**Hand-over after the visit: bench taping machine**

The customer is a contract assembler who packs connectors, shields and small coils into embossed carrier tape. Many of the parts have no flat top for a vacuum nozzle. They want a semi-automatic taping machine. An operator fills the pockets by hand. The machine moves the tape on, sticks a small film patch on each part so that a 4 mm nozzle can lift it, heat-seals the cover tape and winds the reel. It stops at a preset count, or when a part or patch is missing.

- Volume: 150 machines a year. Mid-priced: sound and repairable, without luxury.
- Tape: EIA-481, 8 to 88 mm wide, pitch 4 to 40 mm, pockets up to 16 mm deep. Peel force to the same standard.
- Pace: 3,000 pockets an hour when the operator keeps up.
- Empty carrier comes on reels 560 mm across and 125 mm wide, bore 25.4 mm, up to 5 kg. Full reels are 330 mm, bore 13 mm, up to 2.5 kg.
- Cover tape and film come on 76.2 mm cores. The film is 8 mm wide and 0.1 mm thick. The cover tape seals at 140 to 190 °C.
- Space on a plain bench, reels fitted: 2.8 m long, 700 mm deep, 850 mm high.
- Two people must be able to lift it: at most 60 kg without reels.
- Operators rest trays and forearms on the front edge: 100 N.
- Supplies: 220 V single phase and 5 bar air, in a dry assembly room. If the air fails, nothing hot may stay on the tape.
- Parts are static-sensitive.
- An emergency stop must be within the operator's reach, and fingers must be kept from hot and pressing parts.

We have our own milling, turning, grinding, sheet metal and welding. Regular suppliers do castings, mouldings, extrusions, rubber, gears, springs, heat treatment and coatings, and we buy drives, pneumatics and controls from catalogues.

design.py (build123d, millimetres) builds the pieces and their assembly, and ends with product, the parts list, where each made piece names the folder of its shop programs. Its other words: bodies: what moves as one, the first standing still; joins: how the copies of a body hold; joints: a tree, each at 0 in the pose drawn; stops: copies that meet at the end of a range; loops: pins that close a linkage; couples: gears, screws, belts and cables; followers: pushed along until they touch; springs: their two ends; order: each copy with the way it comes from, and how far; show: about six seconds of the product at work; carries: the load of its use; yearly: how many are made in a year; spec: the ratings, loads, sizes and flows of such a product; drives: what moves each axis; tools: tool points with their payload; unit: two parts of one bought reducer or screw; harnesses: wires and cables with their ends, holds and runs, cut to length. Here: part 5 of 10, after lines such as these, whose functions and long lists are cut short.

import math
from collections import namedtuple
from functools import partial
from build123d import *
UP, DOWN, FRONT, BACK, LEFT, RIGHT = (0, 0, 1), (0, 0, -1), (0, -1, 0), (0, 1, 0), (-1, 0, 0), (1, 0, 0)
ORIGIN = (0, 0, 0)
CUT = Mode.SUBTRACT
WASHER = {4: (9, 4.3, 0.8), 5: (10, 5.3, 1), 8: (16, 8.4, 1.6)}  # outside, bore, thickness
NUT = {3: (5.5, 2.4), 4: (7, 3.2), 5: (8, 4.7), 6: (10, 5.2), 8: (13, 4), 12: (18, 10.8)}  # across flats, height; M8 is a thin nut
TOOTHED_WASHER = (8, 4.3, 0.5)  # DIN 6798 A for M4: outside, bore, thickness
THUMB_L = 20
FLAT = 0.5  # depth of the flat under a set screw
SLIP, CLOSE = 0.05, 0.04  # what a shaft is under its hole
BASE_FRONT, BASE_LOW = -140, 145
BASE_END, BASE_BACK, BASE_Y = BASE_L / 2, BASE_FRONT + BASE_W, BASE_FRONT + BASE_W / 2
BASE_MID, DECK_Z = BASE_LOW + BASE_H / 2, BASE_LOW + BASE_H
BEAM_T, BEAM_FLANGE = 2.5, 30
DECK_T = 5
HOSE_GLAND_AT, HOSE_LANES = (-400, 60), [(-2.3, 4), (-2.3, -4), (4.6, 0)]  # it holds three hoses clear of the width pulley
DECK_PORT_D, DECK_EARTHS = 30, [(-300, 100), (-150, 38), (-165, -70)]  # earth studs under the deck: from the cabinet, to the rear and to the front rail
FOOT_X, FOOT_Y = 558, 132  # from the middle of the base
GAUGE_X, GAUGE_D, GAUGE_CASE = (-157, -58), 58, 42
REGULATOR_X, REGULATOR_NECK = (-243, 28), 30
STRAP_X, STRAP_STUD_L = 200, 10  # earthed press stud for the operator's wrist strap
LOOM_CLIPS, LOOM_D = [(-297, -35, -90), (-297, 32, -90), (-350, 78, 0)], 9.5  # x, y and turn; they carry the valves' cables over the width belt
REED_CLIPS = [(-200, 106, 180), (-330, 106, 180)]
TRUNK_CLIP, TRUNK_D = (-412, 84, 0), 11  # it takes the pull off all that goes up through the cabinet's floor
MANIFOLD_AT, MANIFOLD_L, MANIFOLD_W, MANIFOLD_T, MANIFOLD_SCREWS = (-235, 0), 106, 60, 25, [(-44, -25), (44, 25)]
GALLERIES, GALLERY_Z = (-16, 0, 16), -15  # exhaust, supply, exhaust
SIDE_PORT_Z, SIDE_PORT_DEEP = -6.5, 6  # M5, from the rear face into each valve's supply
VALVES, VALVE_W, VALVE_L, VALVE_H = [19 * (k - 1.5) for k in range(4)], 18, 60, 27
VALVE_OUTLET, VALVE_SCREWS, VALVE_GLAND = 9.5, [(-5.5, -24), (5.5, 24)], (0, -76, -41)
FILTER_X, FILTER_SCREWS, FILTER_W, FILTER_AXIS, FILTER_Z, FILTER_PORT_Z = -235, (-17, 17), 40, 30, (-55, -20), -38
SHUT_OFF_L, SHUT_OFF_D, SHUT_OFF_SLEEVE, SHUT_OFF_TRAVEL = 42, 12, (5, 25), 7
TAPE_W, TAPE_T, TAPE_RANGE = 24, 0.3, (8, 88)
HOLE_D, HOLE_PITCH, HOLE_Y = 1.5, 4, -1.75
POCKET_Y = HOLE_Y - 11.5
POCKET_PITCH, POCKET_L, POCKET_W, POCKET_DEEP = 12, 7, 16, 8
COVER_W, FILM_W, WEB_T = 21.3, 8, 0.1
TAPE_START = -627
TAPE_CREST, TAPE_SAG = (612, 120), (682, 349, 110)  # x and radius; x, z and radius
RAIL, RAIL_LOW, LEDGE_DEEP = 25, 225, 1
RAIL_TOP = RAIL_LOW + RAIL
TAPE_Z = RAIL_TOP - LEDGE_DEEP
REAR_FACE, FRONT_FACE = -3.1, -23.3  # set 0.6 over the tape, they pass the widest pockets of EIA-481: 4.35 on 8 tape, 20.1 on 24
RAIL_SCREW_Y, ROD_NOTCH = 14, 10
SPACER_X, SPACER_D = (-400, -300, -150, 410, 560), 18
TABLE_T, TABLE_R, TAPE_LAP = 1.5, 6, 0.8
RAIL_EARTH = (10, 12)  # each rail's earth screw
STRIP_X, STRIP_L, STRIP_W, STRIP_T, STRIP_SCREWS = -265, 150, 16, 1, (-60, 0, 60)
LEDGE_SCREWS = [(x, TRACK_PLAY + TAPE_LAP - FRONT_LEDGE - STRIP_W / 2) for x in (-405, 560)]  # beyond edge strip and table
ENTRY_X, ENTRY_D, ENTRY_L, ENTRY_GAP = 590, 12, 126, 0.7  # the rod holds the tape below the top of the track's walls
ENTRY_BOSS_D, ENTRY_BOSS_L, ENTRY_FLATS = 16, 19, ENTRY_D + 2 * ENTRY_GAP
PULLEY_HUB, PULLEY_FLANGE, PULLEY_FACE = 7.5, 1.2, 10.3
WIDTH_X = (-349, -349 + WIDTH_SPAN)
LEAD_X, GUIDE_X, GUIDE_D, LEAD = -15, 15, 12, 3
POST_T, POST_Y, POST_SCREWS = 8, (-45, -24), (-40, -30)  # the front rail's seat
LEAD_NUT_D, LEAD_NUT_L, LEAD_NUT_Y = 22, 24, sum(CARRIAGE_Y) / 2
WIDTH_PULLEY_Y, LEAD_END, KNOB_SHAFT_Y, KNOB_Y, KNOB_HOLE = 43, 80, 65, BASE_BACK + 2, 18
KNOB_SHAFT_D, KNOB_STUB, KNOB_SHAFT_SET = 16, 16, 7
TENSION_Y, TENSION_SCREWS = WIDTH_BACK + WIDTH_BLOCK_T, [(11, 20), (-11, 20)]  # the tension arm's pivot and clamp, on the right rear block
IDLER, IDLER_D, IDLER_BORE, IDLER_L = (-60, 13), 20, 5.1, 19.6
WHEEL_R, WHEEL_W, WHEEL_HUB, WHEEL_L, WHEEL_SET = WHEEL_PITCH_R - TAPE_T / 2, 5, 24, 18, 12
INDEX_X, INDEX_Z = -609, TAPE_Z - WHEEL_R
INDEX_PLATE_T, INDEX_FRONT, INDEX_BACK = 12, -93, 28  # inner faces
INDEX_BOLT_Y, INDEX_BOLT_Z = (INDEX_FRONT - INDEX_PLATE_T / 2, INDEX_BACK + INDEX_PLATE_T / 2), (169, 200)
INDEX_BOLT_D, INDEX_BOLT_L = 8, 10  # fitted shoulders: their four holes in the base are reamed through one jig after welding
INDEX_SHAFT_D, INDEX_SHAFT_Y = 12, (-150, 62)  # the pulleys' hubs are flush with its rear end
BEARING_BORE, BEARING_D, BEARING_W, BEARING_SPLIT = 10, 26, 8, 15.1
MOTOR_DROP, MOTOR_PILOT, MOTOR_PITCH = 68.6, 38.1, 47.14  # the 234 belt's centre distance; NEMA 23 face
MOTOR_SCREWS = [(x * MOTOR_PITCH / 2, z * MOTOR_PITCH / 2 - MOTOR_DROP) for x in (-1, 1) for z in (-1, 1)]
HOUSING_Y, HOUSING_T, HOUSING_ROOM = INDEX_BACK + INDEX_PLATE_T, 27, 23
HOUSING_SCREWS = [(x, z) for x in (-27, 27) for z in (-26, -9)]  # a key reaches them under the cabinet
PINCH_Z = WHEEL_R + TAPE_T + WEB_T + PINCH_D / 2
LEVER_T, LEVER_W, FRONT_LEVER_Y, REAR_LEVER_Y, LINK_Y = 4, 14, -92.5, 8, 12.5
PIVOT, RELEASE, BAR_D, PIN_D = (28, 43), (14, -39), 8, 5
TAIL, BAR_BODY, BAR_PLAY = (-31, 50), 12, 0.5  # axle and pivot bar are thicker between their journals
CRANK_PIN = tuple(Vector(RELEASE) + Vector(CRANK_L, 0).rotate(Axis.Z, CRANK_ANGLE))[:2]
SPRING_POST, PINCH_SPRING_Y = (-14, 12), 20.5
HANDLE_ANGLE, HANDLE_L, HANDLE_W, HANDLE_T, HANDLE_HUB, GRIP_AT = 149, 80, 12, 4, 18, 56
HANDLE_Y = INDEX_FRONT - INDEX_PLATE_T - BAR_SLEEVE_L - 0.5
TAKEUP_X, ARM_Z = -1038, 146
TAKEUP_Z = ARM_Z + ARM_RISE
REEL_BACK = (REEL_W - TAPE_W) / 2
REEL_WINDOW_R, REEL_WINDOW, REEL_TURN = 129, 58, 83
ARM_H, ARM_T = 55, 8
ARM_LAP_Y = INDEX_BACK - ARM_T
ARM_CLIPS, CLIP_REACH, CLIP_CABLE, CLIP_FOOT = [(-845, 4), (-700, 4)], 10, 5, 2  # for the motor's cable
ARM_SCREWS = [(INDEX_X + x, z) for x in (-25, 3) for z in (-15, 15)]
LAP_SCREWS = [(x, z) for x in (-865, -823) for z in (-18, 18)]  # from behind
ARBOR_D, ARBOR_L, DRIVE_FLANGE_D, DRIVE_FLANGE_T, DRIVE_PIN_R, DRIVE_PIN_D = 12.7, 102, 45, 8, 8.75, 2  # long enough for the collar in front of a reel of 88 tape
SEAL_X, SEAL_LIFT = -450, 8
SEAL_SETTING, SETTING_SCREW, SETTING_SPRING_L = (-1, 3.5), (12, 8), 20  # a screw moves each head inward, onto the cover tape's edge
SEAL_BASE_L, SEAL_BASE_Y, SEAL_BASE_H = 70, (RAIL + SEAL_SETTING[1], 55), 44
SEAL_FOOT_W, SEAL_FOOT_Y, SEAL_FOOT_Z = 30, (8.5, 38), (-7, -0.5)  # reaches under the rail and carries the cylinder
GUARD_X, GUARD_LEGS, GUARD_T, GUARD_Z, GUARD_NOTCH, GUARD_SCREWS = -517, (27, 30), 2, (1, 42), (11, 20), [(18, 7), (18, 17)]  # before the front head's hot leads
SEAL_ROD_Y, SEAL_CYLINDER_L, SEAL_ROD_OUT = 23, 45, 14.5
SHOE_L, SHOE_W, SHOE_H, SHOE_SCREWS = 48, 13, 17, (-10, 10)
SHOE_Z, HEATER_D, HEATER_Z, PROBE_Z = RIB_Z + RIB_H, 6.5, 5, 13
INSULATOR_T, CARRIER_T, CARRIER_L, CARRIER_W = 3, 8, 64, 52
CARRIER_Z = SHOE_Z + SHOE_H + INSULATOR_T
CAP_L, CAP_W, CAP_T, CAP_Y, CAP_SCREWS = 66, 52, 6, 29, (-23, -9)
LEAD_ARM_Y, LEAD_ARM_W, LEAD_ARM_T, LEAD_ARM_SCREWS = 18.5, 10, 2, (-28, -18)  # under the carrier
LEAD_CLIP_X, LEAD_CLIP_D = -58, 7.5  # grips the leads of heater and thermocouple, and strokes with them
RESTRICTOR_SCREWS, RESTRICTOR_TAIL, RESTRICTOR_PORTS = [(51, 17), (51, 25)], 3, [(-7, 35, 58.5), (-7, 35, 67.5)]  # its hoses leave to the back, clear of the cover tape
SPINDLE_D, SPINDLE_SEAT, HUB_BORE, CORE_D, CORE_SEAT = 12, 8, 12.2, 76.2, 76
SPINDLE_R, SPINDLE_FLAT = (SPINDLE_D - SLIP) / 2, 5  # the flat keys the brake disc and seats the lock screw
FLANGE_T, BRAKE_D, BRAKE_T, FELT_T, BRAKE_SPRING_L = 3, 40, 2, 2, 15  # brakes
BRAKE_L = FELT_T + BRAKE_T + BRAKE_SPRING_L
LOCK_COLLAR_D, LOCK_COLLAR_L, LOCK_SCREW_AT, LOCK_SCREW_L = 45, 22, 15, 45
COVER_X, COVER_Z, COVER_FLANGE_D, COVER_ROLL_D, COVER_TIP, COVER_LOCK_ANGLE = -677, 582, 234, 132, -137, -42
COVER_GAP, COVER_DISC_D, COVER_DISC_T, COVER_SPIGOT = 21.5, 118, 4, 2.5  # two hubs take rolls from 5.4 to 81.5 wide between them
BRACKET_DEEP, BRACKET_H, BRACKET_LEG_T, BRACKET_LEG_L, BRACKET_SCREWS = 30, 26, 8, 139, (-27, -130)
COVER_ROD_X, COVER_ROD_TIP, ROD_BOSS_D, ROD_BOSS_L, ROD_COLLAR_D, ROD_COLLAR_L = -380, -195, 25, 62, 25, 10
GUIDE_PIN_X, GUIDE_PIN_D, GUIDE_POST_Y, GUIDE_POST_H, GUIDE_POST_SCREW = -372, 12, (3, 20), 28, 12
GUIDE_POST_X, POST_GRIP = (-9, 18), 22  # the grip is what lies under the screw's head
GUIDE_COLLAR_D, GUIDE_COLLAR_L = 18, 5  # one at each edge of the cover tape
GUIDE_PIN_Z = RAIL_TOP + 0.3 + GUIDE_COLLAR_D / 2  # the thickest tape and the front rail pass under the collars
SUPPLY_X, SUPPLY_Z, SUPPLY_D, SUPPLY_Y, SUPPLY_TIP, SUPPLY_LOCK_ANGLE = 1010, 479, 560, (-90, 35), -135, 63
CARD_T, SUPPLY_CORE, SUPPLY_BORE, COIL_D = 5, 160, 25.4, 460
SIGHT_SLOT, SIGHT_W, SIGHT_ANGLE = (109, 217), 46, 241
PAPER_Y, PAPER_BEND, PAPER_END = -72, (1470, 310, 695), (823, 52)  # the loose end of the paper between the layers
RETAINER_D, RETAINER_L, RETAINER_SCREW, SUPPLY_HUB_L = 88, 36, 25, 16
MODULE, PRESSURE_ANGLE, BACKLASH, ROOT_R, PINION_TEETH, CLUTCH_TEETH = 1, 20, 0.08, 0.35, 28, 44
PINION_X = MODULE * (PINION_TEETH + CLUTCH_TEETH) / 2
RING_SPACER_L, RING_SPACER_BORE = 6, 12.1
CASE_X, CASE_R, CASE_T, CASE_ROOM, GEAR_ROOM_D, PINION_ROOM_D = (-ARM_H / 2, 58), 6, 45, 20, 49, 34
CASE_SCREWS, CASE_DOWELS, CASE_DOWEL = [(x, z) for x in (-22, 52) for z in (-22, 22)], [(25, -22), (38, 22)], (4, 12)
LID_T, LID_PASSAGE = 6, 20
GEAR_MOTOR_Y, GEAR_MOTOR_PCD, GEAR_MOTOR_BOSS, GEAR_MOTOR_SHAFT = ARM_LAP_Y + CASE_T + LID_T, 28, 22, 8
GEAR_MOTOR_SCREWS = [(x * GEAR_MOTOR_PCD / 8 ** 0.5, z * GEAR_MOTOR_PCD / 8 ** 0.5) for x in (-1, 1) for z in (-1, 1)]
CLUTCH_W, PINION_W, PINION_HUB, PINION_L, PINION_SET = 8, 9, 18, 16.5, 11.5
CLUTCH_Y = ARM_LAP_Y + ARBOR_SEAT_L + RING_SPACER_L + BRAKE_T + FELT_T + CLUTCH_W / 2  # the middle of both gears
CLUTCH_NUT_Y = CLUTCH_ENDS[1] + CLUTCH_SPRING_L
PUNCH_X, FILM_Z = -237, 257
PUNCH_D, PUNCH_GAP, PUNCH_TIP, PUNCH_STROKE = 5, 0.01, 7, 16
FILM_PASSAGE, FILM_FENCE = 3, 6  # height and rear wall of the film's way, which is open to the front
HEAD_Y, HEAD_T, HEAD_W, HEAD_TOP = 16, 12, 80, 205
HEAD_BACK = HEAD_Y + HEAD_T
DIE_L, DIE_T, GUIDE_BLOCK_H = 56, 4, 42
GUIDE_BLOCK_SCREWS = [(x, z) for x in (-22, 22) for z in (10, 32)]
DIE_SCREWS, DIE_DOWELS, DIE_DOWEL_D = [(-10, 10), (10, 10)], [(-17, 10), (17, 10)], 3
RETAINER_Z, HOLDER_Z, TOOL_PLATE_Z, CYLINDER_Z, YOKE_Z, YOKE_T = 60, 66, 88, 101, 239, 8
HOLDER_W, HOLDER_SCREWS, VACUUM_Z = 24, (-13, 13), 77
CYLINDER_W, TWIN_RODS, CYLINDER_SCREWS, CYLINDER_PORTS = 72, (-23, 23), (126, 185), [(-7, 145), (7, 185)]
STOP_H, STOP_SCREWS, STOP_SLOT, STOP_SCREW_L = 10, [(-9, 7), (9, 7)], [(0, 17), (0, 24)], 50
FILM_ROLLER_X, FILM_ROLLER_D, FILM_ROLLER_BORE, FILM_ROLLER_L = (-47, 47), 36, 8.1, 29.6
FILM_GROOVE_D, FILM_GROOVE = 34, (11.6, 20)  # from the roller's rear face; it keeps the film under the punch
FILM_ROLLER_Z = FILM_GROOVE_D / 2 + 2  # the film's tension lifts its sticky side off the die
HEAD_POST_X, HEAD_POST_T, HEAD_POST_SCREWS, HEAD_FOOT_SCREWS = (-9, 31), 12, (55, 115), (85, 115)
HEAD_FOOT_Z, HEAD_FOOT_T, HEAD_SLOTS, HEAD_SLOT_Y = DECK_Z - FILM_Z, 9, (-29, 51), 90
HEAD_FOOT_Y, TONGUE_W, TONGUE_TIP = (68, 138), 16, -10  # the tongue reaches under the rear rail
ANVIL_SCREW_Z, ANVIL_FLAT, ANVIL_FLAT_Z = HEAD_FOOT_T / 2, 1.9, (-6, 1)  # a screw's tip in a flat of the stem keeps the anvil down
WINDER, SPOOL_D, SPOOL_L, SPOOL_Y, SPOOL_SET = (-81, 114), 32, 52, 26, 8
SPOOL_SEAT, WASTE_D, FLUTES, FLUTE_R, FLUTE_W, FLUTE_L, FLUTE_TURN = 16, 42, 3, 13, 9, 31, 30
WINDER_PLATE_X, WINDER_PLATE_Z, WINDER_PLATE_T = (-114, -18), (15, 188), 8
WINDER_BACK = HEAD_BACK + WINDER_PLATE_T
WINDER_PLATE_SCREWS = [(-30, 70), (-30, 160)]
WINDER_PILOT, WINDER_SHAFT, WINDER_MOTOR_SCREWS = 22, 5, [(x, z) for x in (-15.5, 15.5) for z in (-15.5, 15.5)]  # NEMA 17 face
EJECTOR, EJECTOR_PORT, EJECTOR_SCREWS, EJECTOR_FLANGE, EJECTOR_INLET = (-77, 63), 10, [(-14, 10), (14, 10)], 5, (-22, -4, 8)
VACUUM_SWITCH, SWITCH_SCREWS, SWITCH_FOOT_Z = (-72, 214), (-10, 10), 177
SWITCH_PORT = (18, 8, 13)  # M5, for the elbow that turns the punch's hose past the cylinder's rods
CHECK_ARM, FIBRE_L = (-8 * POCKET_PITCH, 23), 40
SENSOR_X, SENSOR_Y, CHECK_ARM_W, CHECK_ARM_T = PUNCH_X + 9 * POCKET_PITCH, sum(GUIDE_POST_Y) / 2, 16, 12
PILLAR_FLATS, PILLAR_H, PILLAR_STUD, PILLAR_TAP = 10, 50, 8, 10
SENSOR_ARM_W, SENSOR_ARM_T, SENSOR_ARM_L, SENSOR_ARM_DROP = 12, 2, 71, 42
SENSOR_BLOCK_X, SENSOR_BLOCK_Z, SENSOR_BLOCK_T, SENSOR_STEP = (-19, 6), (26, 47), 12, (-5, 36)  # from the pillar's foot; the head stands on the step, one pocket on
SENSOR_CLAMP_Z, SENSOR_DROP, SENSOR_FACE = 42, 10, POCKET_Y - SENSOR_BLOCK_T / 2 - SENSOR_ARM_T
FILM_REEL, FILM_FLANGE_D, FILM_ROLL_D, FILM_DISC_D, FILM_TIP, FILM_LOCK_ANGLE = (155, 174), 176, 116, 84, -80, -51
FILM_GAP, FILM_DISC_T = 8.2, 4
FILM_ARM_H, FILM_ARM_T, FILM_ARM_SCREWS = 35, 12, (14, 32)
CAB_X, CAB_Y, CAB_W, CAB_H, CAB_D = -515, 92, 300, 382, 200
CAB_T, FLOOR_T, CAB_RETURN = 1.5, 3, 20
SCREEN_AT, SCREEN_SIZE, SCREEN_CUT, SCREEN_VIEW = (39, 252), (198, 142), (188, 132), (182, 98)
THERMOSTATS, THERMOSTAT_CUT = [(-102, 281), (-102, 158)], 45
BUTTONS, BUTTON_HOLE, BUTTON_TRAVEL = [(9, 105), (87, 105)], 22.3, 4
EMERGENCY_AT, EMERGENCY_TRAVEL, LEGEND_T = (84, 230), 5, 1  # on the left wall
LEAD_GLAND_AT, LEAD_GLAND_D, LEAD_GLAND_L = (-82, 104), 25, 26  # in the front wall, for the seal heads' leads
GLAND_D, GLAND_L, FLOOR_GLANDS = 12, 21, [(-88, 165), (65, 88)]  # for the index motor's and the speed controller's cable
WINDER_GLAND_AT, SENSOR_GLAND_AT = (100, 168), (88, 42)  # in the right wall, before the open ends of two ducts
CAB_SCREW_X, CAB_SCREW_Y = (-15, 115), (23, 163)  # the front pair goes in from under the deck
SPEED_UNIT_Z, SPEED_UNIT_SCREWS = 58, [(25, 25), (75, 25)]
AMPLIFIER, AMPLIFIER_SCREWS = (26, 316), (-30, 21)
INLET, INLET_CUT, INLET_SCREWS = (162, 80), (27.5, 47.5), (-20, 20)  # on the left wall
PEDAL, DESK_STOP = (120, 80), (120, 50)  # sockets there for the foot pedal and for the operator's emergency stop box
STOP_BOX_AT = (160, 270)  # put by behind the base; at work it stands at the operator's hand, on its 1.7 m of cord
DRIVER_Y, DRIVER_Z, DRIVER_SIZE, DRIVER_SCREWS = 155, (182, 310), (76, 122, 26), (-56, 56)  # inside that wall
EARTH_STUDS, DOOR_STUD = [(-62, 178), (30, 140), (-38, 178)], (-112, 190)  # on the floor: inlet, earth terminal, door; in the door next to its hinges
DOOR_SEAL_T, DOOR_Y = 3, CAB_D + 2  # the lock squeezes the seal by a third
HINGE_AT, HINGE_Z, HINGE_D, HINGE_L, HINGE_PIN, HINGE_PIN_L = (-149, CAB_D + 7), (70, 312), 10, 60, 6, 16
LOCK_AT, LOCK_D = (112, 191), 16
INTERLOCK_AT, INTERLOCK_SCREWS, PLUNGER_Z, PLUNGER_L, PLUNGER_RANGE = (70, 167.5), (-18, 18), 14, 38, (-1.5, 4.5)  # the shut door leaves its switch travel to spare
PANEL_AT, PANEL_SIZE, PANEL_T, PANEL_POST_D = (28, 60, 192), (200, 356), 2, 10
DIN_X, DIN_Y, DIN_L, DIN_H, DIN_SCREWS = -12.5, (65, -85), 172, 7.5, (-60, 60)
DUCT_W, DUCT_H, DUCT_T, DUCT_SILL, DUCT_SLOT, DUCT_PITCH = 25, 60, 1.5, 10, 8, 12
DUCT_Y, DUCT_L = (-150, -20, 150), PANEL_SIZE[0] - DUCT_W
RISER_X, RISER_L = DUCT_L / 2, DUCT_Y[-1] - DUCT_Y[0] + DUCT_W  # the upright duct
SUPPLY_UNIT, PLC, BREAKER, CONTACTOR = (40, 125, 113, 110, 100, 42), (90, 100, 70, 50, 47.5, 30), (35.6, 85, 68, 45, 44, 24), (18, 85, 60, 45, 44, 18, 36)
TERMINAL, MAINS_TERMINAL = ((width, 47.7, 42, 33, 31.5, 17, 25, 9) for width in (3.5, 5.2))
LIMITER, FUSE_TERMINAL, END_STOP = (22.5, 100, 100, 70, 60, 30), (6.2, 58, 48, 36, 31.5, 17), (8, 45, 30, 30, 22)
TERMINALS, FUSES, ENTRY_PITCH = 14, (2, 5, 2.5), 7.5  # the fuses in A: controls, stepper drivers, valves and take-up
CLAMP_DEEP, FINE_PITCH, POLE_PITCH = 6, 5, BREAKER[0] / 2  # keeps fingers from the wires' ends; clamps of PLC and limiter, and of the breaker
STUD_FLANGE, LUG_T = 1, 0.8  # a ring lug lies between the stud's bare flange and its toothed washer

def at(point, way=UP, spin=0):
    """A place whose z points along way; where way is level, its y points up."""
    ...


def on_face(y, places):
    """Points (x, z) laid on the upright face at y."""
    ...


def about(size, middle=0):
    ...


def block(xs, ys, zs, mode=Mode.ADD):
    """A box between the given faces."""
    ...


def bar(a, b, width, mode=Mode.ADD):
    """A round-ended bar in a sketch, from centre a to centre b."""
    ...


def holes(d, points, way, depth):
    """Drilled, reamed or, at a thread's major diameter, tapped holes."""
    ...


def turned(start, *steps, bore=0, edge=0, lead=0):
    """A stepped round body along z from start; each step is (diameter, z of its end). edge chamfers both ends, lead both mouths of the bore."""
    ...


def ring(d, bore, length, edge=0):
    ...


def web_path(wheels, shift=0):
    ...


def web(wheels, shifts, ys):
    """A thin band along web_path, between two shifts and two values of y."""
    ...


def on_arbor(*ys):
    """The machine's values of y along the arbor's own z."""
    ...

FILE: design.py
def make_duct_lid(length):
    with BuildPart() as lid:
        block(about(length), about(DUCT_W - 2 * DUCT_T), (DUCT_H - 5, DUCT_H))
        block(about(length), about(DUCT_W - 4 * DUCT_T), (0, DUCT_H), CUT)
        block(about(length), about(DUCT_W), (DUCT_H - DUCT_T, DUCT_H))
    return lid.part


def make_rail_device(width, high, deep, nose, shoulder, *wires, pitch=ENTRY_PITCH):
    """A device on the top-hat rail, which stands on z = 0."""
    ways, mouth = max(int(width // pitch), 1), min(3.6, width - 0.5)
    with BuildPart() as device:
        block((0, width), about(high), (2, DIN_H + shoulder))
        block((0, width), about(nose), (2, DIN_H + deep))
        block((0, width), about(32), (2, DIN_H), CUT)
        block((0, width), about(35.2), (DIN_H - 1.2, DIN_H), CUT)
        for depth in wires:
            with Locations((width / 2, 0, DIN_H + depth)), GridLocations(pitch, high, ways, 2):
                Box(mouth, 2 * CLAMP_DEEP, 5, mode=CUT)
        with Locations((width / 2, 0, DIN_H + shoulder)), GridLocations(pitch, (high + nose) / 2, ways, 2):  # clamp screws
            Cylinder(mouth / 2, 8, mode=CUT)
    return device.part


def make_power_supply():
    width, _, deep, nose, *_ = SUPPLY_UNIT
    with BuildPart() as unit:
        add(make_rail_device(*SUPPLY_UNIT))
        with Locations((width / 2, 0, DIN_H + deep)), GridLocations(1, 6, 1, nose // 9):  # vents
            Box(width - 12, 2.5, 4, mode=CUT)
    return unit.part


def make_plc():
    width, _, deep, *_ = PLC
    with BuildPart() as unit:
        add(make_rail_device(*PLC, pitch=FINE_PITCH))
        with Locations((0, 0, DIN_H + deep)):
            block((5, 25), about(34), (-1, 0), CUT)  # flap over the programming socket
            for y, lamps in ((-12, 14), (12, 10)):  # one for each input and output
                with Locations((width - 32, y)), GridLocations(4, 1, lamps, 1):
                    Box(2, 3, 1, mode=CUT)
    return unit.part


def make_breaker_toggle():
    width, _, deep, *_ = BREAKER
    with BuildPart() as toggle, Locations((width / 2, 0, DIN_H + deep)):
        for x in (-width / 4, width / 4):
            block(about(8, x), (-6, 6), (0, 6))
        block(about(width - 3), (3, 9), (5, 11))
    return toggle.part


# ======== Reels and tapes that the machine works on

def make_supply_reel():
    width = SUPPLY_Y[1] - SUPPLY_Y[0]
    with BuildPart() as reel:
        turned(0, (SUPPLY_D, CARD_T), (SUPPLY_CORE, width - CARD_T), (SUPPLY_D, width), bore=SUPPLY_BORE)
        with BuildSketch(Plane.XY.offset(width)):
            bar((SIGHT_SLOT[0], 0), (SIGHT_SLOT[1], 0), SIGHT_W)
        extrude(amount=-CARD_T, mode=CUT)
        with Locations(ORIGIN, (0, 0, width)), PolarLocations(SUPPLY_CORE / 2 - 4, 12, 15):  # the dents of the staples
            Box(1.5, 12, 2, mode=CUT)
    return reel.part


def make_carrier_coil():
    return ring(COIL_D, SUPPLY_CORE, SUPPLY_Y[1] - SUPPLY_Y[0] - 2 * CARD_T)


def make_interleaf():
    with BuildPart() as paper:
        web([(SUPPLY_X, SUPPLY_Z, COIL_D / 2 + TAPE_T), PAPER_BEND, (*PAPER_END, 0)], (0, TAPE_T), about(TAPE_W))
    return paper.part


def make_cover_roll():
    return ring(COVER_ROLL_D, CORE_D, COVER_GAP)


def make_film_roll():
    return ring(FILM_ROLL_D, CORE_D, FILM_GAP)


def make_waste_roll():
    return ring(WASTE_D, SPOOL_D, FILM_W)

def make_carrier_tape():
    """z = 0 is its underside in the track."""
    wheels = [(TAPE_START, 0, 0), (TAPE_CREST[0], -TAPE_CREST[1], -TAPE_CREST[1]), (TAPE_SAG[0], TAPE_SAG[1] - TAPE_Z, TAPE_SAG[2]),
              (SUPPLY_X, SUPPLY_Z - TAPE_Z, -COIL_D / 2 - POCKET_DEEP - 0.5)]
    path = web_path(wheels)

    def along(first, pitch):
        spots = [(first + k * pitch) / path.length for k in range(int((path.length - first - 4) / pitch) + 1)]
        return [Location(Plane(path @ u, path % u, (path % u).cross(Vector(BACK)))) for u in spots]

    first = (PUNCH_X - TAPE_START) % POCKET_PITCH
    with BuildPart() as tape:
        web(wheels, (0, TAPE_T), (-TAPE_W, 0))
        with Locations(*along(first, POCKET_PITCH)):
            block(about(POCKET_L), about(POCKET_W, POCKET_Y), (-POCKET_DEEP, TAPE_T / 2))
            block(about(POCKET_L - 2 * TAPE_T), about(POCKET_W - 2 * TAPE_T, POCKET_Y), (TAPE_T - POCKET_DEEP, 1), CUT)
        with Locations(*along(first - HOLE_PITCH / 2, HOLE_PITCH)):
            holes(HOLE_D, [(0, HOLE_Y, -1)], UP, 2)
    return tape.part


def make_cover_tape():
    laid = TAPE_Z + TAPE_T + WEB_T
    with BuildPart() as tape:
        web([(COVER_X, COVER_Z, -COVER_ROLL_D / 2), (COVER_ROD_X, COVER_Z, -SPINDLE_D / 2), (GUIDE_PIN_X, GUIDE_PIN_Z, -GUIDE_PIN_D / 2),
             (SEAL_X + SHOE_L / 2, laid + 1, -1), (TAPE_START, laid, 0)], (0, WEB_T), about(COVER_W))  # it meets the carrier where the seams begin
    return tape.part


def make_patch_film():
    with BuildPart() as film:
        web([(*FILM_REEL, FILM_ROLL_D / 2 + WEB_T), *[(x, FILM_ROLLER_Z, -FILM_GROOVE_D / 2) for x in FILM_ROLLER_X[::-1]], (*WINDER, WASTE_D / 2 + WEB_T)],
            (0, WEB_T), about(FILM_W))
        holes(PUNCH_D, [(-FILM_W * k, 0, 0) for k in range(6)], UP, FILM_PASSAGE)
    return film.part


# ======== Where the modules stand

def ranged(frame, points, way=UP, spin=0):
    return [frame * at(p, way, spin) for p in points]


def row(y, *widths):
    """The places of devices that stand side by side, in the middle of the top-hat rail at y."""
    return [PANEL * Pos(DIN_X + sum(widths[:k]) - sum(widths) / 2, y, 0) for k in range(len(widths))]


BENCH = Location()
INDEX = Pos(INDEX_X, 0, INDEX_Z)
PATCH = Pos(PUNCH_X, POCKET_Y, FILM_Z)
CABINET = Pos(CAB_X, CAB_Y, DECK_Z)
PANEL = CABINET * at(PANEL_AT, BACK)
ENDS, WIDTH_UNITS = ("left", "right"), [Pos(x, 0, BASE_MID) for x in WIDTH_X]
WIDTH_LOCKS = [unit * at((GUIDE_X, LEAD_NUT_Y, -GUIDE_D / 2 - THUMB_L), DOWN) for unit in WIDTH_UNITS]
ANVIL = PATCH * at((0, 0, HEAD_FOOT_Z + HEAD_FOOT_T), UP, 180)
FEET = [(x, BASE_Y + y) for x in (-FOOT_X, FOOT_X) for y in (-FOOT_Y, FOOT_Y)]
FRONT_RAIL, REAR_RAIL = Pos(0, FRONT_FACE, RAIL_LOW), Pos(0, REAR_FACE, RAIL_LOW)
SIDES = {"front": (FRONT_RAIL, -1, "front rail"), "rear": (REAR_RAIL, 1, "frame")}  # place, outward way and body of each rail
STRIPS = [Pos(STRIP_X, y, RAIL_TOP) for y in (TAPE_LAP - TAPE_W - STRIP_W / 2, STRIP_W / 2 - TAPE_LAP)]
SEAL_HEADS = [place * at((SEAL_X, 0, 0), UP, 90 - 90 * out) for place, out, _ in SIDES.values()]
SEAL_CYLINDERS = [place * Pos(SEAL_X, out * SEAL_ROD_Y, SEAL_FOOT_Z[0]) for place, out, _ in SIDES.values()]
SETTERS = [head * at((SETTING_SCREW[0], RAIL, SETTING_SCREW[1]), BACK) for head in SEAL_HEADS]
SEAL_CAPS = [place * Pos(SEAL_X, out * CAP_Y, CARRIER_Z + CARRIER_T) for place, out, _ in SIDES.values()]
HEATERS = [place * at((SEAL_X, out * SHOE_W / 2, SHOE_Z + HEATER_Z), LEFT) for place, out, _ in SIDES.values()]
PROBES = [place * at((SEAL_X - SHOE_L / 2, out * SHOE_W / 2, SHOE_Z + PROBE_Z), LEFT) for place, out, _ in SIDES.values()]
LEAD_ARMS = [place * Pos(SEAL_X, out * LEAD_ARM_Y, CARRIER_Z - LEAD_ARM_T) for place, out, _ in SIDES.values()]
LEAD_CLIPS = [arm * at((LEAD_CLIP_X, 0, 0), DOWN, turn) for arm, turn in zip(LEAD_ARMS, (0, 180))]
GUIDE_COLLARS = ranged(BENCH, [(GUIDE_PIN_X, POCKET_Y + y, GUIDE_PIN_Z) for y in (COVER_GAP / 2 + GUIDE_COLLAR_L, -COVER_GAP / 2)], FRONT, 90)
RESTRICTOR = SEAL_HEADS[0] * Pos(-SEAL_BASE_L / 2, 0, 0)
ELBOWS = [*[place * at((-14.5, 0, z), LEFT, -120) for place in SEAL_CYLINDERS for z in (-6, 6 - SEAL_CYLINDER_L)],
          *ranged(PATCH, [(CYLINDER_W / 2, y, z) for y, z in CYLINDER_PORTS], RIGHT, 90), PATCH * at((0, -HOLDER_W / 2, VACUUM_Z), FRONT, 90)]
THROTTLED = (1, 2, 3, 4, 5)  # each cylinder port meters its air out; at the front shoe's rod end the restrictor does
GAUGES = ranged(BENCH, [(x, BASE_FRONT, BASE_MID) for x in GAUGE_X], FRONT)
REGULATORS = ranged(BENCH, [(x, BASE_FRONT, BASE_MID) for x in REGULATOR_X], FRONT)
MANIFOLD = Pos(*MANIFOLD_AT, DECK_Z - DECK_T)
VALVE_SEATS = [MANIFOLD * Pos(x, 0, -MANIFOLD_T) for x in VALVES]
OUTLETS = [seat * at((0, y, -VALVE_H), DOWN) for seat in VALVE_SEATS for y in (VALVE_OUTLET, -VALVE_OUTLET)]
PLUGGED = 4  # the vacuum valve's rear outlet
SIDE_PORTS = ranged(MANIFOLD, [(x, MANIFOLD_W / 2, SIDE_PORT_Z) for x in VALVES], BACK, -90)
BLIND_ENDS, OPEN_ENDS = (ranged(MANIFOLD, [(end * MANIFOLD_L / 2, y, GALLERY_Z) for y in GALLERIES], (end, 0, 0), 90) for end in (-1, 1))
FILTER = Pos(FILTER_X, BASE_BACK + FILTER_AXIS, BASE_MID)
FILTER_PORTS = [FILTER * at((side * FILTER_W / 2, 0, FILTER_PORT_Z), (side, 0, 0)) for side in (-1, 1)]
AIR_INLET = FILTER_PORTS[0] * Pos(0, 0, SHUT_OFF_L)
FITTINGS = [*OUTLETS[:PLUGGED], *OUTLETS[PLUGGED + 1:], OPEN_ENDS[1], AIR_INLET, FILTER_PORTS[1]]
TENSION_ARM = WIDTH_UNITS[1] * Pos(0, TENSION_Y, 0)
CABLE_CLIPS = ranged(Pos(0, 0, ARM_Z), on_face(INDEX_BACK, ARM_CLIPS), BACK)
LOOM_WAY, REED_WAY, TRUNK_WAY = ([at((x, y, DECK_Z - DECK_T), DOWN, turn) for x, y, turn in clips] for clips in (LOOM_CLIPS, REED_CLIPS, [TRUNK_CLIP]))
HANDLE = INDEX * at((RELEASE[0], HANDLE_Y, RELEASE[1]), FRONT, HANDLE_ANGLE)
INDEX_MOTOR = INDEX * at((0, HOUSING_Y + HOUSING_T, -MOTOR_DROP), FRONT)
TAKEUP = at((TAKEUP_X, REEL_BACK, TAKEUP_Z), FRONT, REEL_TURN)
GEAR_CASE = Pos(TAKEUP_X, ARM_LAP_Y, TAKEUP_Z)
GEAR_MOTOR = at((TAKEUP_X + PINION_X, GEAR_MOTOR_Y, TAKEUP_Z), FRONT)
GEAR_MOTOR_ROTOR = GEAR_MOTOR * Rot(0, 0, 180 / PINION_TEETH)
PINION = GEAR_MOTOR_ROTOR * at((0, 0, GEAR_MOTOR_Y - CLUTCH_Y + PINION_W / 2), DOWN, 180)
ARBOR_BEARINGS = ranged(GEAR_CASE, [ORIGIN, (0, BEARING_W + RING_SPACER_L, 0)], BACK)
CLUTCH_FACES = [TAKEUP * at((0, 0, z), way, 90 * way[2]) for z, way in zip(on_arbor(*about(CLUTCH_W, CLUTCH_Y)), (DOWN, UP))]
CLUTCH_NUT = at((TAKEUP_X, CLUTCH_NUT_Y, TAKEUP_Z), BACK)
COVER = at((COVER_X, POCKET_Y, COVER_Z), FRONT, COVER_LOCK_ANGLE)
COVER_HALF = COVER_GAP / 2 + FLANGE_T + COVER_DISC_T
COVER_ROD = at((COVER_ROD_X, CAB_Y, COVER_Z), FRONT)
FILM = PATCH * at((FILM_REEL[0], 0, FILM_REEL[1]), FRONT, FILM_LOCK_ANGLE)
SUPPLY = at((SUPPLY_X, SUPPLY_Y[1], SUPPLY_Z), FRONT, SIGHT_ANGLE)
SUPPLY_RETAINER = at((SUPPLY_X, SUPPLY_Y[0], SUPPLY_Z), FRONT, SUPPLY_LOCK_ANGLE)
BRAKES = [COVER * Pos(0, 0, -COVER_HALF), FILM * Pos(0, 0, BRAKE_L - HEAD_BACK), SUPPLY_RETAINER * Pos(0, 0, SUPPLY_Y[0] - SUPPLY_Y[1] - SUPPLY_HUB_L)]  # the hubs' rear faces
LOCK_COLLARS = [COVER * Pos(0, 0, COVER_HALF), FILM * Pos(0, 0, FILM_GAP / 2 + FILM_DISC_T)]
LOCK_SCREWS = [place * at((SPINDLE_FLAT, 0, z), RIGHT) for place, z in zip([*LOCK_COLLARS, SUPPLY_RETAINER], (LOCK_SCREW_AT, LOCK_SCREW_AT, RETAINER_SCREW))]
SHAFT_COLLARS = ranged(BENCH, [(COVER_X, POCKET_Y + COVER_HALF + BRAKE_L + ROD_COLLAR_L, COVER_Z), (COVER_ROD_X, POCKET_Y + COVER_GAP / 2 + ROD_COLLAR_L, COVER_Z),
                               (COVER_ROD_X, POCKET_Y - COVER_GAP / 2, COVER_Z)], FRONT, 90)
WINDER_MOTOR = PATCH * at((WINDER[0], WINDER_BACK, WINDER[1]), FRONT)
EJECTOR_SEAT = PATCH * at((EJECTOR[0], HEAD_BACK, EJECTOR[1]), FRONT)
SWITCH = PATCH * at((VACUUM_SWITCH[0], WINDER_BACK, VACUUM_SWITCH[1]), FRONT)
SWITCH_ELBOW = SWITCH * at(SWITCH_PORT, RIGHT, 125)
FIBRE_HEADS = [Pos(SENSOR_X - POCKET_PITCH, POCKET_Y, RAIL_TOP + SENSOR_STEP[1]), PATCH * Pos(CHECK_ARM[0], 0, CHECK_ARM[1] + 6)]
SCREEN = CABINET * at((SCREEN_AT[0], 0, SCREEN_AT[1]), FRONT)
CONTROLLERS = ranged(CABINET, on_face(0, THERMOSTATS), FRONT)
PUSH_BUTTONS = ranged(CABINET, on_face(0, BUTTONS), FRONT)
EMERGENCY = CABINET * at((-CAB_W / 2 - LEGEND_T, *EMERGENCY_AT), LEFT)
STOP_BOX = Pos(*STOP_BOX_AT, 0)
SPEED_UNIT = CABINET * at((-CAB_W / 2, 0, SPEED_UNIT_Z), FRONT)
FIBRE_UNIT = CABINET * at((CAB_W / 2, *AMPLIFIER), RIGHT)
MAINS, PEDAL_SOCKET, STOP_SOCKET = ranged(CABINET, [(-CAB_W / 2, *place) for place in (INLET, PEDAL, DESK_STOP)], LEFT)
LEAD_GLAND, SENSOR_GLAND = CABINET * at((LEAD_GLAND_AT[0], 0, LEAD_GLAND_AT[1]), FRONT), CABINET * at((CAB_W / 2, *SENSOR_GLAND_AT), RIGHT)
HOSE_GLAND = at((*HOSE_GLAND_AT, DECK_Z - DECK_T), DOWN)
GLANDS = [*ranged(CABINET, [(x, y, 0) for x, y in FLOOR_GLANDS], DOWN), CABINET * at((CAB_W / 2, *WINDER_GLAND_AT), RIGHT)]
DRIVERS = ranged(CABINET, [(CAB_T - CAB_W / 2, DRIVER_Y, z) for z in DRIVER_Z], RIGHT)
INTERLOCK = CABINET * Pos(*INTERLOCK_AT, FLOOR_T)
DUCTS, RISER = [PANEL * Pos(DIN_X, y, 0) for y in DUCT_Y], PANEL * at((RISER_X, 0, 0), UP, 90)
FLOOR_LUGS = ranged(CABINET, [(x, y, FLOOR_T + STUD_FLANGE) for x, y in EARTH_STUDS])  # the faces that the ring lugs lie on
DOOR_LUG = CABINET * at((DOOR_STUD[0], DOOR_Y - STUD_FLANGE, DOOR_STUD[1]), FRONT)
DECK_LUGS = ranged(BENCH, [(x, y, DECK_Z - DECK_T - STUD_FLANGE) for x, y in DECK_EARTHS], DOWN)
RAIL_LUGS = [place * at((RAIL_EARTH[0], out * (RAIL + TOOTHED_WASHER[2]), RAIL_EARTH[1]), (0, out, 0)) for place, out, _ in SIDES.values()]
CORNERS = [CABINET * at((x, y, CAB_H - CAB_T), UP, turn) for x, y, turn in ((COVER_ROD_X - CAB_X, CAB_T, 0), (CAB_T - CAB_W / 2, BRACKET_DEEP / 2, -90))]
HINGES = ranged(CABINET, [(*HINGE_AT, z) for z in HINGE_Z])
LOCK = CABINET * at((LOCK_AT[0], DOOR_Y + CAB_T, LOCK_AT[1]), BACK)
UPPER_ROW = row(DIN_Y[0], END_STOP[0], SUPPLY_UNIT[0], PLC[0], LIMITER[0], END_STOP[0])
LOWER_ROW = row(DIN_Y[1], END_STOP[0], *[TERMINAL[0]] * TERMINALS, *[FUSE_TERMINAL[0]] * len(FUSES), CONTACTOR[0], *[MAINS_TERMINAL[0]] * 3, CONTACTOR[0], BREAKER[0], END_STOP[0])
FUSE_ROW, CONTACTORS = LOWER_ROW[TERMINALS + 1:-7], [LOWER_ROW[-7], LOWER_ROW[-3]]  # one contactor for the 24 V, one for the heaters
MAINS_ROW = [*LOWER_ROW[-5:-3], LOWER_ROW[-6]]  # the heaters' two terminals, and the earth terminal, which stands between 24 V and mains
RIGHT_WALL, BEAM_MOUNT_Y = CAB_X + CAB_W / 2, BASE_BACK - BEAM_FLANGE + 10
MOUNTS = {  # tie mounts: what they hold -> the copy that they stick to, and their place, whose x lies along the cable
    "deck earth": ("Deck-1", at((-125, DECK_EARTHS[2][1], DECK_Z - DECK_T), DOWN)),
    "rail earth": ("Front rail-1", FRONT_RAIL * at((RAIL_EARTH[0] + 40, -RAIL, RAIL_EARTH[1]), FRONT)),
    "take-up arm": ("Outer arm-1", at((-935, ARM_LAP_Y, TAKEUP_Z - 10), BACK)),
    "reeds, cylinder": ("Punch cylinder-1", PATCH * at((CYLINDER_W / 2, 4, CYLINDER_Z + 14), RIGHT)),
    "reeds, post": ("Head post-2", PATCH * at((HEAD_POST_X[1] + HEAD_POST_T / 2, 112, 45), RIGHT, 90)),
    "punch hoses": ("Film arm-1", PATCH * at((FILM_REEL[0] - 60, HEAD_BACK + FILM_ARM_T, FILM_REEL[1]), BACK, 90)),
    "supply hose, beam": ("Rear beam-1", at((-112, BEAM_MOUNT_Y, BASE_LOW), DOWN, 90)),
    "supply hose, deck": ("Deck-1", at((-121, 57, DECK_Z - DECK_T), DOWN, 90)),  # it carries the hose over the width belt
    "ejector hose": ("Rear beam-1", at((-325, BEAM_MOUNT_Y, BASE_LOW), DOWN)),
    "pocket fibre": ("Rear beam-1", at((-215, BASE_BACK - BEAM_FLANGE / 2, DECK_Z))),
    "fibres": ("Cabinet shell-1", at((RIGHT_WALL, 118, 395), RIGHT, 90)),
    "amplifier, upper": ("Cabinet shell-1", at((RIGHT_WALL, 262, 470), RIGHT, 90)),
    "amplifier, lower": ("Cabinet shell-1", at((RIGHT_WALL, 250, 345), RIGHT, 90)),
    "vacuum switch, upper": ("Cabinet shell-1", at((RIGHT_WALL, 155, 440), RIGHT, 90)),
    "vacuum switch, lower": ("Cabinet shell-1", at((RIGHT_WALL, 155, 345), RIGHT, 90)),
    "take-up motor": ("Speed controller-1", SPEED_UNIT * at((-35, -48, -25), FRONT, 90)),
    "speed controller": ("Cabinet floor-1", CABINET * at((-95, 100, 0), DOWN)),
    "stop cord": ("Cabinet floor-1", CABINET * at((-130, 172, 0), DOWN, 90)),
    "door earth, floor": ("Cabinet floor-1", CABINET * at((8, EARTH_STUDS[2][1], FLOOR_T))),
    "door earth": ("Cabinet door-1", CABINET * at((DOOR_STUD[0], DOOR_Y, DOOR_STUD[1] - 40), FRONT, 90)),
}

# ======== Fixings: what they fasten -> standard part, body, places

FIXINGS = {
    "feet": ("Nut M12", "frame", ranged(BENCH, [(x, y, BASE_LOW) for x, y in FEET], DOWN)),
    "strap stud washer": ("Toothed washer M4", "frame", [at((STRAP_X, BASE_FRONT + BEAM_T, BASE_MID), BACK)]),
    "strap stud": ("Nut M4", "frame", [at((STRAP_X, BASE_FRONT + BEAM_T + TOOTHED_WASHER[2], BASE_MID), BACK)]),
    "manifold": ("Cap screw M4x30", "frame", ranged(MANIFOLD, [(x, y, -MANIFOLD_T) for x, y in MANIFOLD_SCREWS], DOWN)),
    "valves": ("Cap screw M3x35", "frame", [seat * at((x, y, -VALVE_H), DOWN) for seat in VALVE_SEATS for x, y in VALVE_SCREWS]),
    "deck clips": ("Button screw M3x6", "frame", [place * Pos(0, 0, CLIP_FOOT) for place in LOOM_WAY + REED_WAY + TRUNK_WAY]),
    "filter": ("Cap screw M5x12", "frame", ranged(FILTER, [(x, 2 - FILTER_AXIS, 0) for x in FILTER_SCREWS], BACK)),
    "filter nuts": ("Nut M5", "frame", ranged(FILTER, [(x, -BEAM_T - FILTER_AXIS, 0) for x in FILTER_SCREWS], FRONT)),
    "knob shaft": ("Set screw M4x4", "right screw", [WIDTH_UNITS[1] * at((LEAD_X, KNOB_SHAFT_Y + KNOB_SHAFT_SET, -7.5), DOWN)]),
    "width knob": ("Set screw M4x6", "right screw", [WIDTH_UNITS[1] * at((LEAD_X, KNOB_Y + 8, -9.5), DOWN)]),
    "tension arm washers": ("Washer M4", "frame", ranged(TENSION_ARM, on_face(LEVER_T, TENSION_SCREWS), BACK)),
    "tension arm": ("Cap screw M4x12", "frame", ranged(TENSION_ARM, on_face(LEVER_T + WASHER[4][2], TENSION_SCREWS), BACK)),
    "belt idler": ("Shoulder screw 5x20", "frame", ranged(TENSION_ARM, on_face(LEVER_T, [IDLER]), BACK)),
    "deck earth washer": ("Toothed washer M4", "frame", [place * Pos(0, 0, LUG_T) for place in DECK_LUGS]),
    "deck earth": ("Nut M4", "frame", [place * Pos(0, 0, LUG_T + TOOTHED_WASHER[2]) for place in DECK_LUGS]),
    "rear rail": ("Cap screw M5x25", "frame", ranged(BENCH, [(x, REAR_FACE + RAIL_SCREW_Y, DECK_Z - (BEAM_T if x == SPACER_X[-1] else DECK_T)) for x in SPACER_X], DOWN)),
    "front rail": ("Cap screw M4x25", "front rail", ranged(BENCH, [(x, y, RAIL_TOP - 10) for x in WIDTH_X for y in POST_SCREWS])),
    "guide strip": ("Button screw M3x8", "front rail", ranged(FRONT_RAIL, [(x, y, RAIL) for x, y in LEDGE_SCREWS])),
    "entry rod": ("Tall thumb screw M4x20", "frame", [Pos(ENTRY_X, REAR_FACE + RAIL_SCREW_Y, TAPE_Z + ENTRY_FLATS)]),
    "guide pin": ("Thumb screw M4x20", "frame", [Pos(GUIDE_PIN_X, sum(GUIDE_POST_Y) / 2, GUIDE_PIN_Z + (GUIDE_PIN_D - CLOSE) / 2 + THUMB_L)]),
    "guide collars": ("Set screw M3x3", "frame", [place * at(((GUIDE_PIN_D - CLOSE) / 2 + 3, 0, GUIDE_COLLAR_L / 2), RIGHT) for place in GUIDE_COLLARS]),
    "guide post": ("Cap screw M4x30", "frame", [Pos(GUIDE_PIN_X + GUIDE_POST_SCREW, sum(GUIDE_POST_Y) / 2, RAIL_TOP + POST_GRIP)]),

    "sensor arm washer": ("Washer M4", "frame", [Pos(SENSOR_X, SENSOR_Y, RAIL_TOP + PILLAR_H + SENSOR_ARM_T)]),
    "sensor arm": ("Cap screw M4x10", "frame", [Pos(SENSOR_X, SENSOR_Y, RAIL_TOP + PILLAR_H + SENSOR_ARM_T + WASHER[4][2])]),
    "sensor block": ("Tall thumb screw M4x12", "frame", [at((SENSOR_X, SENSOR_FACE, RAIL_TOP + SENSOR_CLAMP_Z), FRONT)]),
    "index plates": ("Shoulder screw 8x10", "frame", ranged(BENCH, [(BEAM_T - BASE_END - INDEX_BOLT_L, y, z) for y in INDEX_BOLT_Y for z in INDEX_BOLT_Z], RIGHT)),
    "pin wheel": ("Set screw M4x6", "index shaft", [INDEX * Pos(0, REAR_FACE + WHEEL_SET, INDEX_SHAFT_D / 2 + 5.5)]),
    "large pulley": ("Set screw M5x8", "index shaft", [INDEX * Pos(0, INDEX_SHAFT_Y[1] - PULLEY_HUB / 2, BEARING_BORE / 2 + 7.5)]),
    "motor pulley": ("Set screw M4x4", "index rotor", [INDEX * Pos(0, INDEX_SHAFT_Y[1] - PULLEY_HUB / 2, 7.5 - MOTOR_DROP)]),
    "belt housing washers": ("Washer M4", "frame", ranged(INDEX, on_face(HOUSING_Y + HOUSING_T, HOUSING_SCREWS), BACK)),
    "belt housing": ("Cap screw M4x40", "frame", ranged(INDEX, on_face(HOUSING_Y + HOUSING_T + WASHER[4][2], HOUSING_SCREWS), BACK)),
    "index motor": ("Cap screw M4x12", "frame", ranged(INDEX, on_face(HOUSING_Y + HOUSING_T + 5, MOTOR_SCREWS), BACK)),
    "pivot bar, rear": ("Cap screw M4x20", "frame", ranged(INDEX, on_face(HOUSING_Y, [PIVOT]), BACK)),
    "pivot bar, front": ("Cap screw M4x20", "frame", ranged(INDEX, on_face(INDEX_FRONT - INDEX_PLATE_T, [PIVOT]), FRONT)),
    "pinch axle, front": ("Countersunk screw M4x12", "pinch yoke", [INDEX * at((0, FRONT_LEVER_Y, PINCH_Z), FRONT)]),
    "pinch axle, rear": ("Cap screw M4x12", "pinch yoke", [INDEX * at((0, REAR_LEVER_Y + LEVER_T, PINCH_Z), BACK)]),
    "spring post": ("Shoulder screw 5x10", "frame", ranged(INDEX, on_face(INDEX_BACK, [SPRING_POST]), FRONT)),
    "lever pin": ("Shoulder screw 5x10", "pinch yoke", ranged(INDEX, on_face(REAR_LEVER_Y + LEVER_T, [TAIL]), BACK)),
    "crank pin": ("Shoulder screw 5x6", "release", ranged(INDEX, on_face(REAR_LEVER_Y + LEVER_T, [CRANK_PIN]), BACK)),
    "inner arm": ("Cap screw M5x16", "frame", ranged(Pos(0, 0, ARM_Z), on_face(ARM_LAP_Y, ARM_SCREWS), FRONT)),
    "outer arm": ("Button screw M5x16", "frame", ranged(Pos(0, 0, ARM_Z), on_face(INDEX_BACK, LAP_SCREWS), BACK)),
    "cable clips": ("Button screw M3x6", "frame", [place * Pos(0, 0, CLIP_FOOT) for place in CABLE_CLIPS]),
    "gear case": ("Countersunk screw M4x16", "frame", ranged(GEAR_CASE, on_face(-ARM_T, CASE_SCREWS), FRONT)),
    "gear case lid": ("Cap screw M4x16", "frame", ranged(GEAR_CASE, on_face(CASE_T + LID_T, CASE_SCREWS), BACK)),
    "take-up motor": ("Countersunk screw M3x12", "frame", ranged(GEAR_MOTOR, [(x, y, LID_T) for x, y in GEAR_MOTOR_SCREWS])),
    "pinion": ("Set screw M4x6", "take-up rotor", [PINION * at((0, PINION_HUB / 2, PINION_SET), BACK)]),
    "clutch washer": ("Washer M8", "take-up", [CLUTCH_NUT]),
    "clutch nut": ("Thin nut M8", "take-up", [CLUTCH_NUT * Pos(0, 0, WASHER[8][2])]),
    "clutch lock nut": ("Thin nut M8", "take-up", [CLUTCH_NUT * Pos(0, 0, WASHER[8][2] + NUT[8][1])]),
    "drive flange": ("Set screw M4x16", "take-up", [TAKEUP * at((0, ARBOR_D / 2 - FLAT + 16, -DRIVE_FLANGE_T / 2), BACK)]),
    "restrictor": ("Button screw M3x8", "front seal head", ranged(RESTRICTOR, [(-RESTRICTOR_TAIL, y, z) for y, z in RESTRICTOR_SCREWS], LEFT)),
    "lead guard": ("Button screw M3x8", "front rail", ranged(FRONT_RAIL, [(GUARD_X + x, -RAIL - GUARD_T, z) for x, z in GUARD_SCREWS], FRONT)),

    "head posts": ("Cap screw M5x16", "frame", ranged(PATCH, [(x, HEAD_Y + 6, z) for x in HEAD_POST_X for z in HEAD_POST_SCREWS], FRONT)),
    "head foot": ("Cap screw M5x16", "frame", ranged(PATCH, [(x, y, HEAD_FOOT_Z + 6) for x in HEAD_POST_X for y in HEAD_FOOT_SCREWS], DOWN)),
    "patch station washers": ("Washer M5", "frame", ranged(PATCH, [(x, HEAD_SLOT_Y, HEAD_FOOT_Z + HEAD_FOOT_T) for x in HEAD_SLOTS])),
    "patch station": ("Cap screw M5x16", "frame", ranged(PATCH, [(x, HEAD_SLOT_Y, HEAD_FOOT_Z + HEAD_FOOT_T + WASHER[5][2]) for x in HEAD_SLOTS])),
    "anvil": ("Cap screw M3x8", "frame", [PATCH * at((0, TONGUE_TIP, HEAD_FOOT_Z + ANVIL_SCREW_Z), FRONT)]),
    "guide block": ("Cap screw M4x35", "frame", ranged(PATCH, on_face(5 - HEAD_Y, GUIDE_BLOCK_SCREWS), FRONT)),
    "die plate": ("Countersunk screw M3x10", "frame", ranged(PATCH, [(x, y, -DIE_T) for x, y in DIE_SCREWS], DOWN)),
    "punch cylinder": ("Cap screw M5x35", "frame", ranged(PATCH, [(0, 6 - HEAD_Y, z) for z in CYLINDER_SCREWS], FRONT)),
    "punch holder": ("Cap screw M4x35", "punch", ranged(PATCH, [(x, 0, RETAINER_Z) for x in HOLDER_SCREWS], DOWN)),
    "stop block": ("Cap screw M3x12", "frame", ranged(PATCH, [(x, y, HEAD_TOP + STOP_H - 4) for x, y in STOP_SCREWS])),
    "stop yoke": ("Countersunk screw M5x16", "punch", ranged(PATCH, [(x, 0, YOKE_Z + YOKE_T) for x in TWIN_RODS])),
    "depth stop": ("Set screw M8x50", "punch", [PATCH * Pos(0, 0, HEAD_TOP + STOP_H + PUNCH_STROKE + STOP_SCREW_L)]),
    "depth stop nut": ("Thin nut M8", "punch", [PATCH * Pos(0, 0, YOKE_Z + YOKE_T)]),
    "film rollers": ("Shoulder screw 8x30", "frame", ranged(PATCH, [(x, HEAD_Y, FILM_ROLLER_Z) for x in FILM_ROLLER_X], FRONT)),
    "winder plate": ("Cap screw M5x16", "frame", ranged(PATCH, on_face(WINDER_BACK, WINDER_PLATE_SCREWS), BACK)),
    "check arm washer": ("Washer M5", "frame", ranged(PATCH, on_face(WINDER_BACK, [CHECK_ARM]), BACK)),
    "check arm": ("Cap screw M5x20", "frame", ranged(PATCH, on_face(WINDER_BACK + WASHER[5][2], [CHECK_ARM]), BACK)),
    "winder motor": ("Countersunk screw M3x12", "frame", ranged(WINDER_MOTOR, [(x, y, WINDER_PLATE_T) for x, y in WINDER_MOTOR_SCREWS])),
    "waste spool": ("Set screw M4x6", "winder", [PATCH * Pos(WINDER[0], SPOOL_Y - SPOOL_SET, WINDER[1] + WINDER_SHAFT / 2 - FLAT + 6)]),
    "film end": ("Cap screw M5x12", "winder", ranged(PATCH, on_face(SPOOL_Y - SPOOL_L, [WINDER]), FRONT)),
    "ejector": ("Cap screw M3x12", "frame", ranged(PATCH, [(EJECTOR[0] + x, HEAD_BACK - EJECTOR_FLANGE, EJECTOR[1] + z) for x, z in EJECTOR_SCREWS], FRONT)),
    "switch bracket": ("Cap screw M3x6", "frame", ranged(SWITCH, [(x, SWITCH_FOOT_Z - VACUUM_SWITCH[1], -2) for x in SWITCH_SCREWS], DOWN)),
    "vacuum switch": ("Cap screw M3x6", "frame", ranged(SWITCH, [(x, 0, -2) for x in SWITCH_SCREWS], DOWN)),
    "film arm": ("Cap screw M5x20", "frame", ranged(PATCH, [(x, HEAD_BACK + FILM_ARM_T, FILM_REEL[1]) for x in FILM_ARM_SCREWS], BACK)),
    "film spindle": ("Cap screw M6x16", "frame", ranged(PATCH, on_face(HEAD_BACK + FILM_ARM_T, [FILM_REEL]), BACK)),

    "cabinet nuts": ("Clinch nut M5", "frame", ranged(CABINET, [(x, CAB_SCREW_Y[0], FLOOR_T) for x in CAB_SCREW_X])),
    "cabinet, front": ("Cap screw M5x12", "frame", ranged(CABINET, [(x, CAB_SCREW_Y[0], -DECK_T) for x in CAB_SCREW_X], DOWN)),
    "cabinet, rear": ("Cap screw M5x12", "frame", ranged(CABINET, [(x, CAB_SCREW_Y[1], FLOOR_T) for x in CAB_SCREW_X])),
    "cover bracket": ("Cap screw M5x16", "frame", ranged(CABINET, [(-CAB_W / 2 - BRACKET_LEG_T, BRACKET_DEEP / 2, COVER_Z - DECK_Z + z) for z in BRACKET_SCREWS], LEFT)),
